Our tool rooms and dealers need a spare clamping nut for ER32 collet chucks, the ring nut that closes the collet on a cutter's shank.
Collets, chucks and wrenches are already in the field and cannot change.

1. Volume: 30,000 a year. Aim for a factory cost of no more than 8 dollars each.
2. Chuck: the nose has an M40 x 1.5 right-hand thread, 16 mm long, and a 32 mm mouth with a taper of 8 degrees a side. The nut must not reach past the rear end of that thread.
3. Collet: the nose cone is 60 degrees included, 5.5 mm long and 33 mm at its largest. Behind it is a groove 3.6 mm wide with a floor 29.2 mm across. With the collet at its nominal size, the chuck's mouth lies 12.7 mm behind the collet's front face.
4. Travel: the nut must close any collet by its full 1 mm on diameter.
5. Release: unscrewing the nut must pull the collet out of the taper, even a dry, stuck one that needs 4 kN. The collet must go into the nut and come out by hand, without tools.
6. Wrench: the standard one slides on from the front over a 50 mm rim (within 0.1 mm). It has four lugs at multiples of 60 degrees, for recesses 6 to 7 mm wide and 2.5 to 3.5 mm deep. It must be able to take hold again after every 60 degrees.
7. Tightening: up to 136 N m, as the chuck instructions allow, with an oiled thread and no lasting deformation.
8. Speed: up to 12,000 rpm, in holders of about 1.2 kg balanced to G6.3. The nut may add at most 2 g mm of unbalance.
9. Accuracy: the face that presses on the collet runs true to the thread within 0.01 mm.
10. Environment: coolant, chips and daily handling. Users wipe and oil the nut. No coolant seal is needed.

The designer's answer:

Depths are measured from the nut's front face towards the rear.

**What the chuck and collet demand**

1. **Clamping force.** At 136 N m and a friction of 0.10, the thread takes 2.5 mm of effective lever and the collet's cone 2.9 mm. The thrust is 136,000 / 5.4 = about 25 kN. A friction of 0.15 lowers it to about 17 kN, so the oiled thread is the strength case.

2. **Travel.** Closing the collet by 1 mm takes 0.5 / tan 8° = 3.6 mm along the taper. The head also slides 0.5 / tan 30° = 0.9 mm forward in the nut. Together that is 4.4 mm, or three turns.

3. **Room inside.** A seated collet's face lies 0.1 mm behind the nut's face, so the chuck's mouth starts at 12.8 mm and ends at 8.4 mm. Everything that holds the collet must fit ahead of 8.4 mm.

**Hooking a collet that must also come out by hand**

4. **An off-centre lip.** A concentric lip that hooks the 33 mm head by 1.3 mm needs a 30.4 mm opening. The head would have to shrink 2.6 mm to pass, far more than its 1 mm range. A concentric 32.8 mm opening lets the head in, but a closed head of 32 mm falls straight through it. I therefore move a 32.8 mm opening 1.2 mm off centre, which leaves a crescent. The collet goes in tilted, hooks on the wide side and clicks past the narrow side.

5. **Lip reach.** The wide side comes to 15.2 mm from the axis. It overlaps an open collet's head by 1.3 mm and a closed one's by 0.8 mm, and clears the groove's floor by 0.6 mm. An offset of 1.8 mm would touch that floor.

6. **Lip cut from the solid.** A separate eccentric ring is easier to machine, but the ring and its retainer would have to share the 2.8 mm between the collet's head and the advancing chuck. It also adds a piece and a fitting step. A two-piece nut with a ball race would lower the wrench torque, but its race, balls and assembly work against the 8 dollar aim. One piece serves that aim best.

7. **Lip position.** The lip is 1.2 mm thick, from 6.7 to 7.9 mm. That leaves 0.5 mm to the chuck at full travel; a lip 1.7 mm thick would touch. Chamfers of 0.25 mm lead the collet past it: all round at the rear, and over 220 degrees at the front, where the head can touch.

**Pressing the collet without wearing the nut**

8. **Seat.** A cone at 30 degrees to the axis widens from 27 mm to 32.1 mm. Its projected area is 236 mm², so 25 kN gives about 106 N/mm², and a little more because of the collet's slits. A 0.4 mm land at the opening avoids a knife edge.

9. **Groove behind the seat.** It is 35.5 mm across and 1.9 mm wide. It takes the rim of the tilted head and lets the grinding wheel run out. Both outer corners have R0.5.

10. **Steel and hardness.** The lip decides this. Outside the front chamfer, a closed collet bears on about 118 degrees of it, or 37 mm at the root, with a lever of 2.0 mm. At 4 kN the mean bending stress is 6 x 4,000 x 2.0 / (37 x 1.2²) = about 900 N/mm². Uneven contact and the corner raise it locally, to an estimated 1,600 N/mm², still to be tested. Steel left unhardened would yield. Case hardening 0.6 mm deep would meet in the middle of the lip and leave no tough core. I choose 42CrMo4, hardened through and tempered to about 52 HRC.

**Thread and length**

11. **Thread.** M40 x 1.5, class 6H, runs from 11.3 mm to the rear. With the collet open, 9.4 mm is engaged. Shear is 25,000 / (π x 39 x 9.4 x 0.5) = about 43 N/mm². A relief 40.5 mm across and two pitches wide lets the threading tool and the lap run out.

12. **Length.** At full travel a 22.5 mm nut covers 14.1 mm of the chuck's 16 mm thread. Anything over 24.4 mm would pass its end.

**Six slots over a thin wall**

13. **Slots.** Six at 60 degrees let the four-lug wrench take hold again at every step. They are 6 mm wide and 3 mm deep. Each loaded wall takes 136,000 / (4 x 23.5) = 1.45 kN, or about 96 N/mm² on its 5 mm of full-depth straight length. The floor stands 1.75 mm outside the thread relief; a 3.5 mm slot would leave 1.25 mm. Through the relief and slots, about 570 mm² of steel carries the thrust at 44 N/mm².

14. **Closed rear band.** The slots run out on a 12.5 mm radius and leave 4.9 mm of unbroken rim. A 63 mm side cutter would cut into the rear chamfer, so the cutter is 25 mm across. At the front the slots open through a nose cone at 30 degrees to the face, which guides the wrench on.

**Cancelling the crescent's weight**

15. **Balancing holes.** The off-centre opening causes 845 mm² x 1.2 x 1.2 x 0.00785 = about 9.5 g mm, more than the 6 g mm allowed for the whole holder. Four blind holes in the rear face, on the lip's wide side, remove the same moment. They are 2 mm across and 4.5 mm deep, 20 degrees apart on a 45 mm circle. A single 2 mm hole would need to be 17 mm deep and would enter the slot ahead of it. The holes leave 1.5 mm to the thread's root and to the rim, less at the end chamfers, and at least 1.4 mm to the slots, at whatever angle these are cut.

**Making it, 30,000 a year**

Thick tube, 55 mm with a 25 mm bore, saves about 87 g of steel a nut over solid bar, and almost half of the boring.

1. Turn the rim, bore, seat, groove and thread in one chucking, so that seat and thread start true to each other.
2. Turn the front face and nose cone in soft jaws.
3. Mill the lip's opening and chamfers through the thread's bore, and drill the balancing holes in the same clamping, which keeps their angle to the lip.
4. Mill the slots on a thread arbor with a 6 mm side cutter.
5. Tumble to remove burrs.
6. Harden in oil and temper, with 0.15 mm of stock on the seat and rim, and 0.05 mm on the thread.
7. Lap the thread. Where thread grinding or hard turning is available, it should cost less.
8. Grind the seat and the rim in one clamping, with the nut on its finished thread, and brush the burrs off the slots' edges.
9. Blacken all over. At about 1 micron, the layer needs no allowance.
10. Gauge the thread and check the run-out of seat and rim.

**Bought parts and assembly**

There are no bought parts. The nut is oiled and packed in a bag printed with the warning given below. In use:

1. Clean the collet, seat, thread and taper.
2. Tilt the collet into the nut until it clicks and lies flat.
3. Start the nut on the chuck by hand, insert the shank and tighten.

**Check against the brief**

1. Volume: not shown. Stock tube and ordinary machining suit it, but the cycle times, above all for lapping and grinding, have to be added up. Cost: not costed, and to be priced from those times before release; the single piece and the tube blank serve it.
2. Chuck: met; 1.9 mm of its thread stays uncovered at full travel.
3. Collet: met; the lip stands at least 0.4 mm clear of the groove's floor and both walls, open and closed.
4. Travel: met, with 0.4 mm to spare at the relief's corner radius.
5. Release at 4 kN, and hooking by hand: to be tested. The head must spring in by an estimated 0.3 mm, and more if it is over 33 mm. At 4 kN the lip's local stress comes close to the steel's yield point, so it must be worked out in detail first, and the lip's root strengthened if it falls short.
6. Wrench: met on nominal sizes; 50 mm rim, slots 6 mm wide and 3 mm deep at every 60 degrees. The width sits on its lower limit, so it may err only upwards.
7. Tightening: to be tested. Thread, seat and slot walls are lightly stressed, but the groove's front corner may see about 490 N/mm².
8. Unbalance: to be tested. It nearly cancels on nominal sizes, but a rim only 0.006 mm off the thread's axis would add about 2 g mm. A rim turned before hardening cannot be relied on to stay that true to a thread lapped afterwards, so it is ground in the same clamping as the seat, at some extra cost, and the nut is blackened only after that. At the seat's run-out limit of 0.01 mm the rim is 0.005 mm off and adds about 1.7 g mm, which leaves only 0.3 g mm for errors in the lip, holes and slots. A lip opening 0.04 mm out of place uses that up, so either the run-out limit must be tightened or each nut balanced singly.
9. Run-out of 0.01 mm: to be tested on a thread arbor.
10. Environment: met only while the nut is kept oiled, since the black layer alone does not stop rust.

Tightening on an unhooked collet breaks the lip, and splinters under the collet could let a spinning cutter fly out. A warning therefore goes with every nut, as is usual for this kind, and is printed on its bag: hook the collet into the nut before it goes on the chuck, and never use a nut with a damaged lip.

Still open: a collet with a cylindrical rim longer than about 1.1 mm behind its cone would be pinched, and the buyer has yet to be asked whether any in the field has one. The slots' square corners could crack in the quench; they need a small radius, which isn't in the model yet.

design.py (build123d, millimetres) builds the pieces and their assembly, and ends with product, the parts list, where each made piece names the folder of its shop programs. Its other words: order: each copy with the way it comes from, and how far; part_of: the larger machine; yearly: how many are made in a year; spec: the ratings, loads, sizes and flows of such a product.

FILE: design.py
"""ER32 UM collet clamping nut. Its axis is z, and depths run from the front face to the rear."""
from math import radians, tan

from build123d import *


# Outside
RIM_D = 50  # ground in one clamping with the seat, for balance
LENGTH = 22.5
FACE_D = 38.5
NOSE_ANGLE = 30  # to the face
NOSE_BLEND = 2
REAR_CHAMFER = 0.5

# Seat for the nose of an ER32 collet, ISO 15488
MOUTH_D = 27
MOUTH_LAND = 0.4
SEAT_ANGLE = 30  # to the axis
SEAT_END = 4.8

# Room for the collet's tilted head, and run-out for the grinding wheel
GROOVE_D = 35.5
GROOVE_W = 1.9  # the lip stands 1.1 behind the cone of a seated collet, clear of its rim
GROOVE_R = 0.5

# Extraction lip: the 33 head of an ER32 collet clicks past it, and it stands in the 29.2 x 3.6 groove
LIP_D = 32.8
LIP_OFFSET = 1.2
LIP_T = 1.2  # its back clears the chuck's nose by 0.5 with the collet fully closed
LIP_BORE = 30.2  # as turned, before the opening is milled
LIP_CHAMFER = 0.25
LEAD_ARC = 220  # of the front chamfer, as far round as the collet's head can touch

# Blind holes in the rear face: they offset the 9.5 g mm of the lip's wide side, and end behind the slots
BALANCE_HOLES = 4
BALANCE_D = 2
BALANCE_DEPTH = 4.5
BALANCE_CIRCLE = 45
BALANCE_STEP = 20
DRILL_POINT = 140

# Thread for the nose of an ER32 chuck, ISO 15488: M40 x 1.5 - 6H
THREAD_D = 40
PITCH = 1.5
RELIEF_D = 40.5
RELIEF_W = 3
RELIEF_R = 0.5
RELIEF_ANGLE = 30
ENTRY_CHAMFER = 0.3  # beyond the thread's root

# Slots for an ER32 UM wrench; they run out on the radius of the side cutter
SLOTS = 6
SLOT_W = 6
SLOT_DEPTH = 3
SLOT_STRAIGHT = 9.5
RUNOUT_R = 12.5

NOSE_END = (RIM_D - FACE_D) / 2 * tan(radians(NOSE_ANGLE))
SEAT_D = MOUTH_D + 2 * (SEAT_END - MOUTH_LAND) * tan(radians(SEAT_ANGLE))
LIP_FRONT = SEAT_END + GROOVE_W
LIP_BACK = LIP_FRONT + LIP_T
LEAD_START = 180 - LEAD_ARC / 2
BALANCE_ANGLES = [180 + (n - (BALANCE_HOLES - 1) / 2) * BALANCE_STEP for n in range(BALANCE_HOLES)]
BALANCE_TIP = BALANCE_D / 2 / tan(radians(DRILL_POINT / 2))
RELIEF_END = LIP_BACK + RELIEF_W
THREAD_END = RELIEF_END + (RELIEF_D - THREAD_D) / 2 / tan(radians(RELIEF_ANGLE))
RUNOUT_AXIS = RIM_D / 2 - SLOT_DEPTH + RUNOUT_R

STANDING_TURN = 77.5
THRUST = 25000  # newtons on the seat, at 136 N m with an oiled thread


def make_nut():
    with BuildPart() as nut:
        # Turned ring
        with BuildSketch(Plane.XZ) as section:
            with BuildLine():
                Polyline(
                    (MOUTH_D / 2, 0),
                    (FACE_D / 2, 0),
                    (RIM_D / 2, NOSE_END),
                    (RIM_D / 2, LENGTH - REAR_CHAMFER),
                    (RIM_D / 2 - REAR_CHAMFER, LENGTH),
                    (THREAD_D / 2 + ENTRY_CHAMFER, LENGTH),
                    (THREAD_D / 2, LENGTH - ENTRY_CHAMFER),
                    (THREAD_D / 2, THREAD_END),
                    (RELIEF_D / 2, RELIEF_END),
                    (RELIEF_D / 2, LIP_BACK),
                    (LIP_BORE / 2, LIP_BACK),
                    (LIP_BORE / 2, LIP_FRONT),
                    (GROOVE_D / 2, LIP_FRONT),
                    (GROOVE_D / 2, SEAT_END),
                    (SEAT_D / 2, SEAT_END),
                    (MOUTH_D / 2, MOUTH_LAND),
                    close=True,
                )
            make_face()
            fillet(section.vertices().sort_by_distance((RIM_D / 2, NOSE_END))[0], NOSE_BLEND)
            fillet(section.vertices().sort_by_distance((RELIEF_D / 2, LIP_BACK))[0], RELIEF_R)
            fillet(section.vertices().filter_by_position(Axis.X, GROOVE_D / 2, GROOVE_D / 2), GROOVE_R)
        revolve(axis=Axis.Z)

        # Off-centre opening, which leaves the lip as a crescent; its chamfers lead the collet in and out
        with Locations((LIP_OFFSET, 0, LIP_BACK)):
            CounterSinkHole(LIP_D / 2, LIP_D / 2 + LIP_CHAMFER, LIP_T + GROOVE_R, counter_sink_angle=90)
        with Locations((LIP_OFFSET, 0, LIP_FRONT)):
            Cone(LIP_D / 2 + LIP_CHAMFER, LIP_D / 2, LIP_CHAMFER, LEAD_ARC,
                 rotation=(0, 0, LEAD_START), align=None, mode=Mode.SUBTRACT)

        # Balancing holes
        with Locations((0, 0, LENGTH)):
            with PolarLocations(BALANCE_CIRCLE / 2, BALANCE_HOLES, BALANCE_ANGLES[0], BALANCE_HOLES * BALANCE_STEP):
                Hole(BALANCE_D / 2, BALANCE_DEPTH)
                with Locations((0, 0, -BALANCE_DEPTH - BALANCE_TIP / 2)):
                    Cone(0, BALANCE_D / 2, BALANCE_TIP, mode=Mode.SUBTRACT)

        # Wrench slots
        with BuildSketch(Plane.XZ):
            with Locations((RUNOUT_AXIS, 0)):
                SlotCenterToCenter(2 * SLOT_STRAIGHT, 2 * RUNOUT_R, rotation=90)
        slot = extrude(amount=SLOT_W / 2, both=True, mode=Mode.PRIVATE)
        with PolarLocations(0, SLOTS):
            add(slot, mode=Mode.SUBTRACT)
    return nut.part


if __name__ == "__main__":
    assembly = Compound(children=[
        Location((0, 0, RIM_D / 2), (-90, 0, -STANDING_TURN)) * make_nut(),  # Nut-1
    ])

product = {
    "name": "ER32 UM collet clamping nut",
    "yearly": 30000,
    "part_of": "ER32 collet chuck",
    "pieces": {
        "Nut": {
            "folder": "nut",
            "material": "alloy steel 42CrMo4",
            "finish": "blackened steel",
            "threads": [{"male": False, "d": THREAD_D, "pitch": PITCH, "from": [0, 0, LENGTH], "to": [0, 0, THREAD_END]}],
        },
    },
    "order": [{"put": ["Nut-1"]}],
    "spec": {
        "size": [RIM_D, LENGTH, RIM_D],
        "grams": 135,
        "mates": [["Nut-1", "ER32 nut"], ["Nut-1", "M40x1.5"]],
        "loads": [{"on": "Nut-1", "newtons": THRUST, "way": [0, -1, 0]}],  # the wrench's torque on the slots acts as well
    },
}
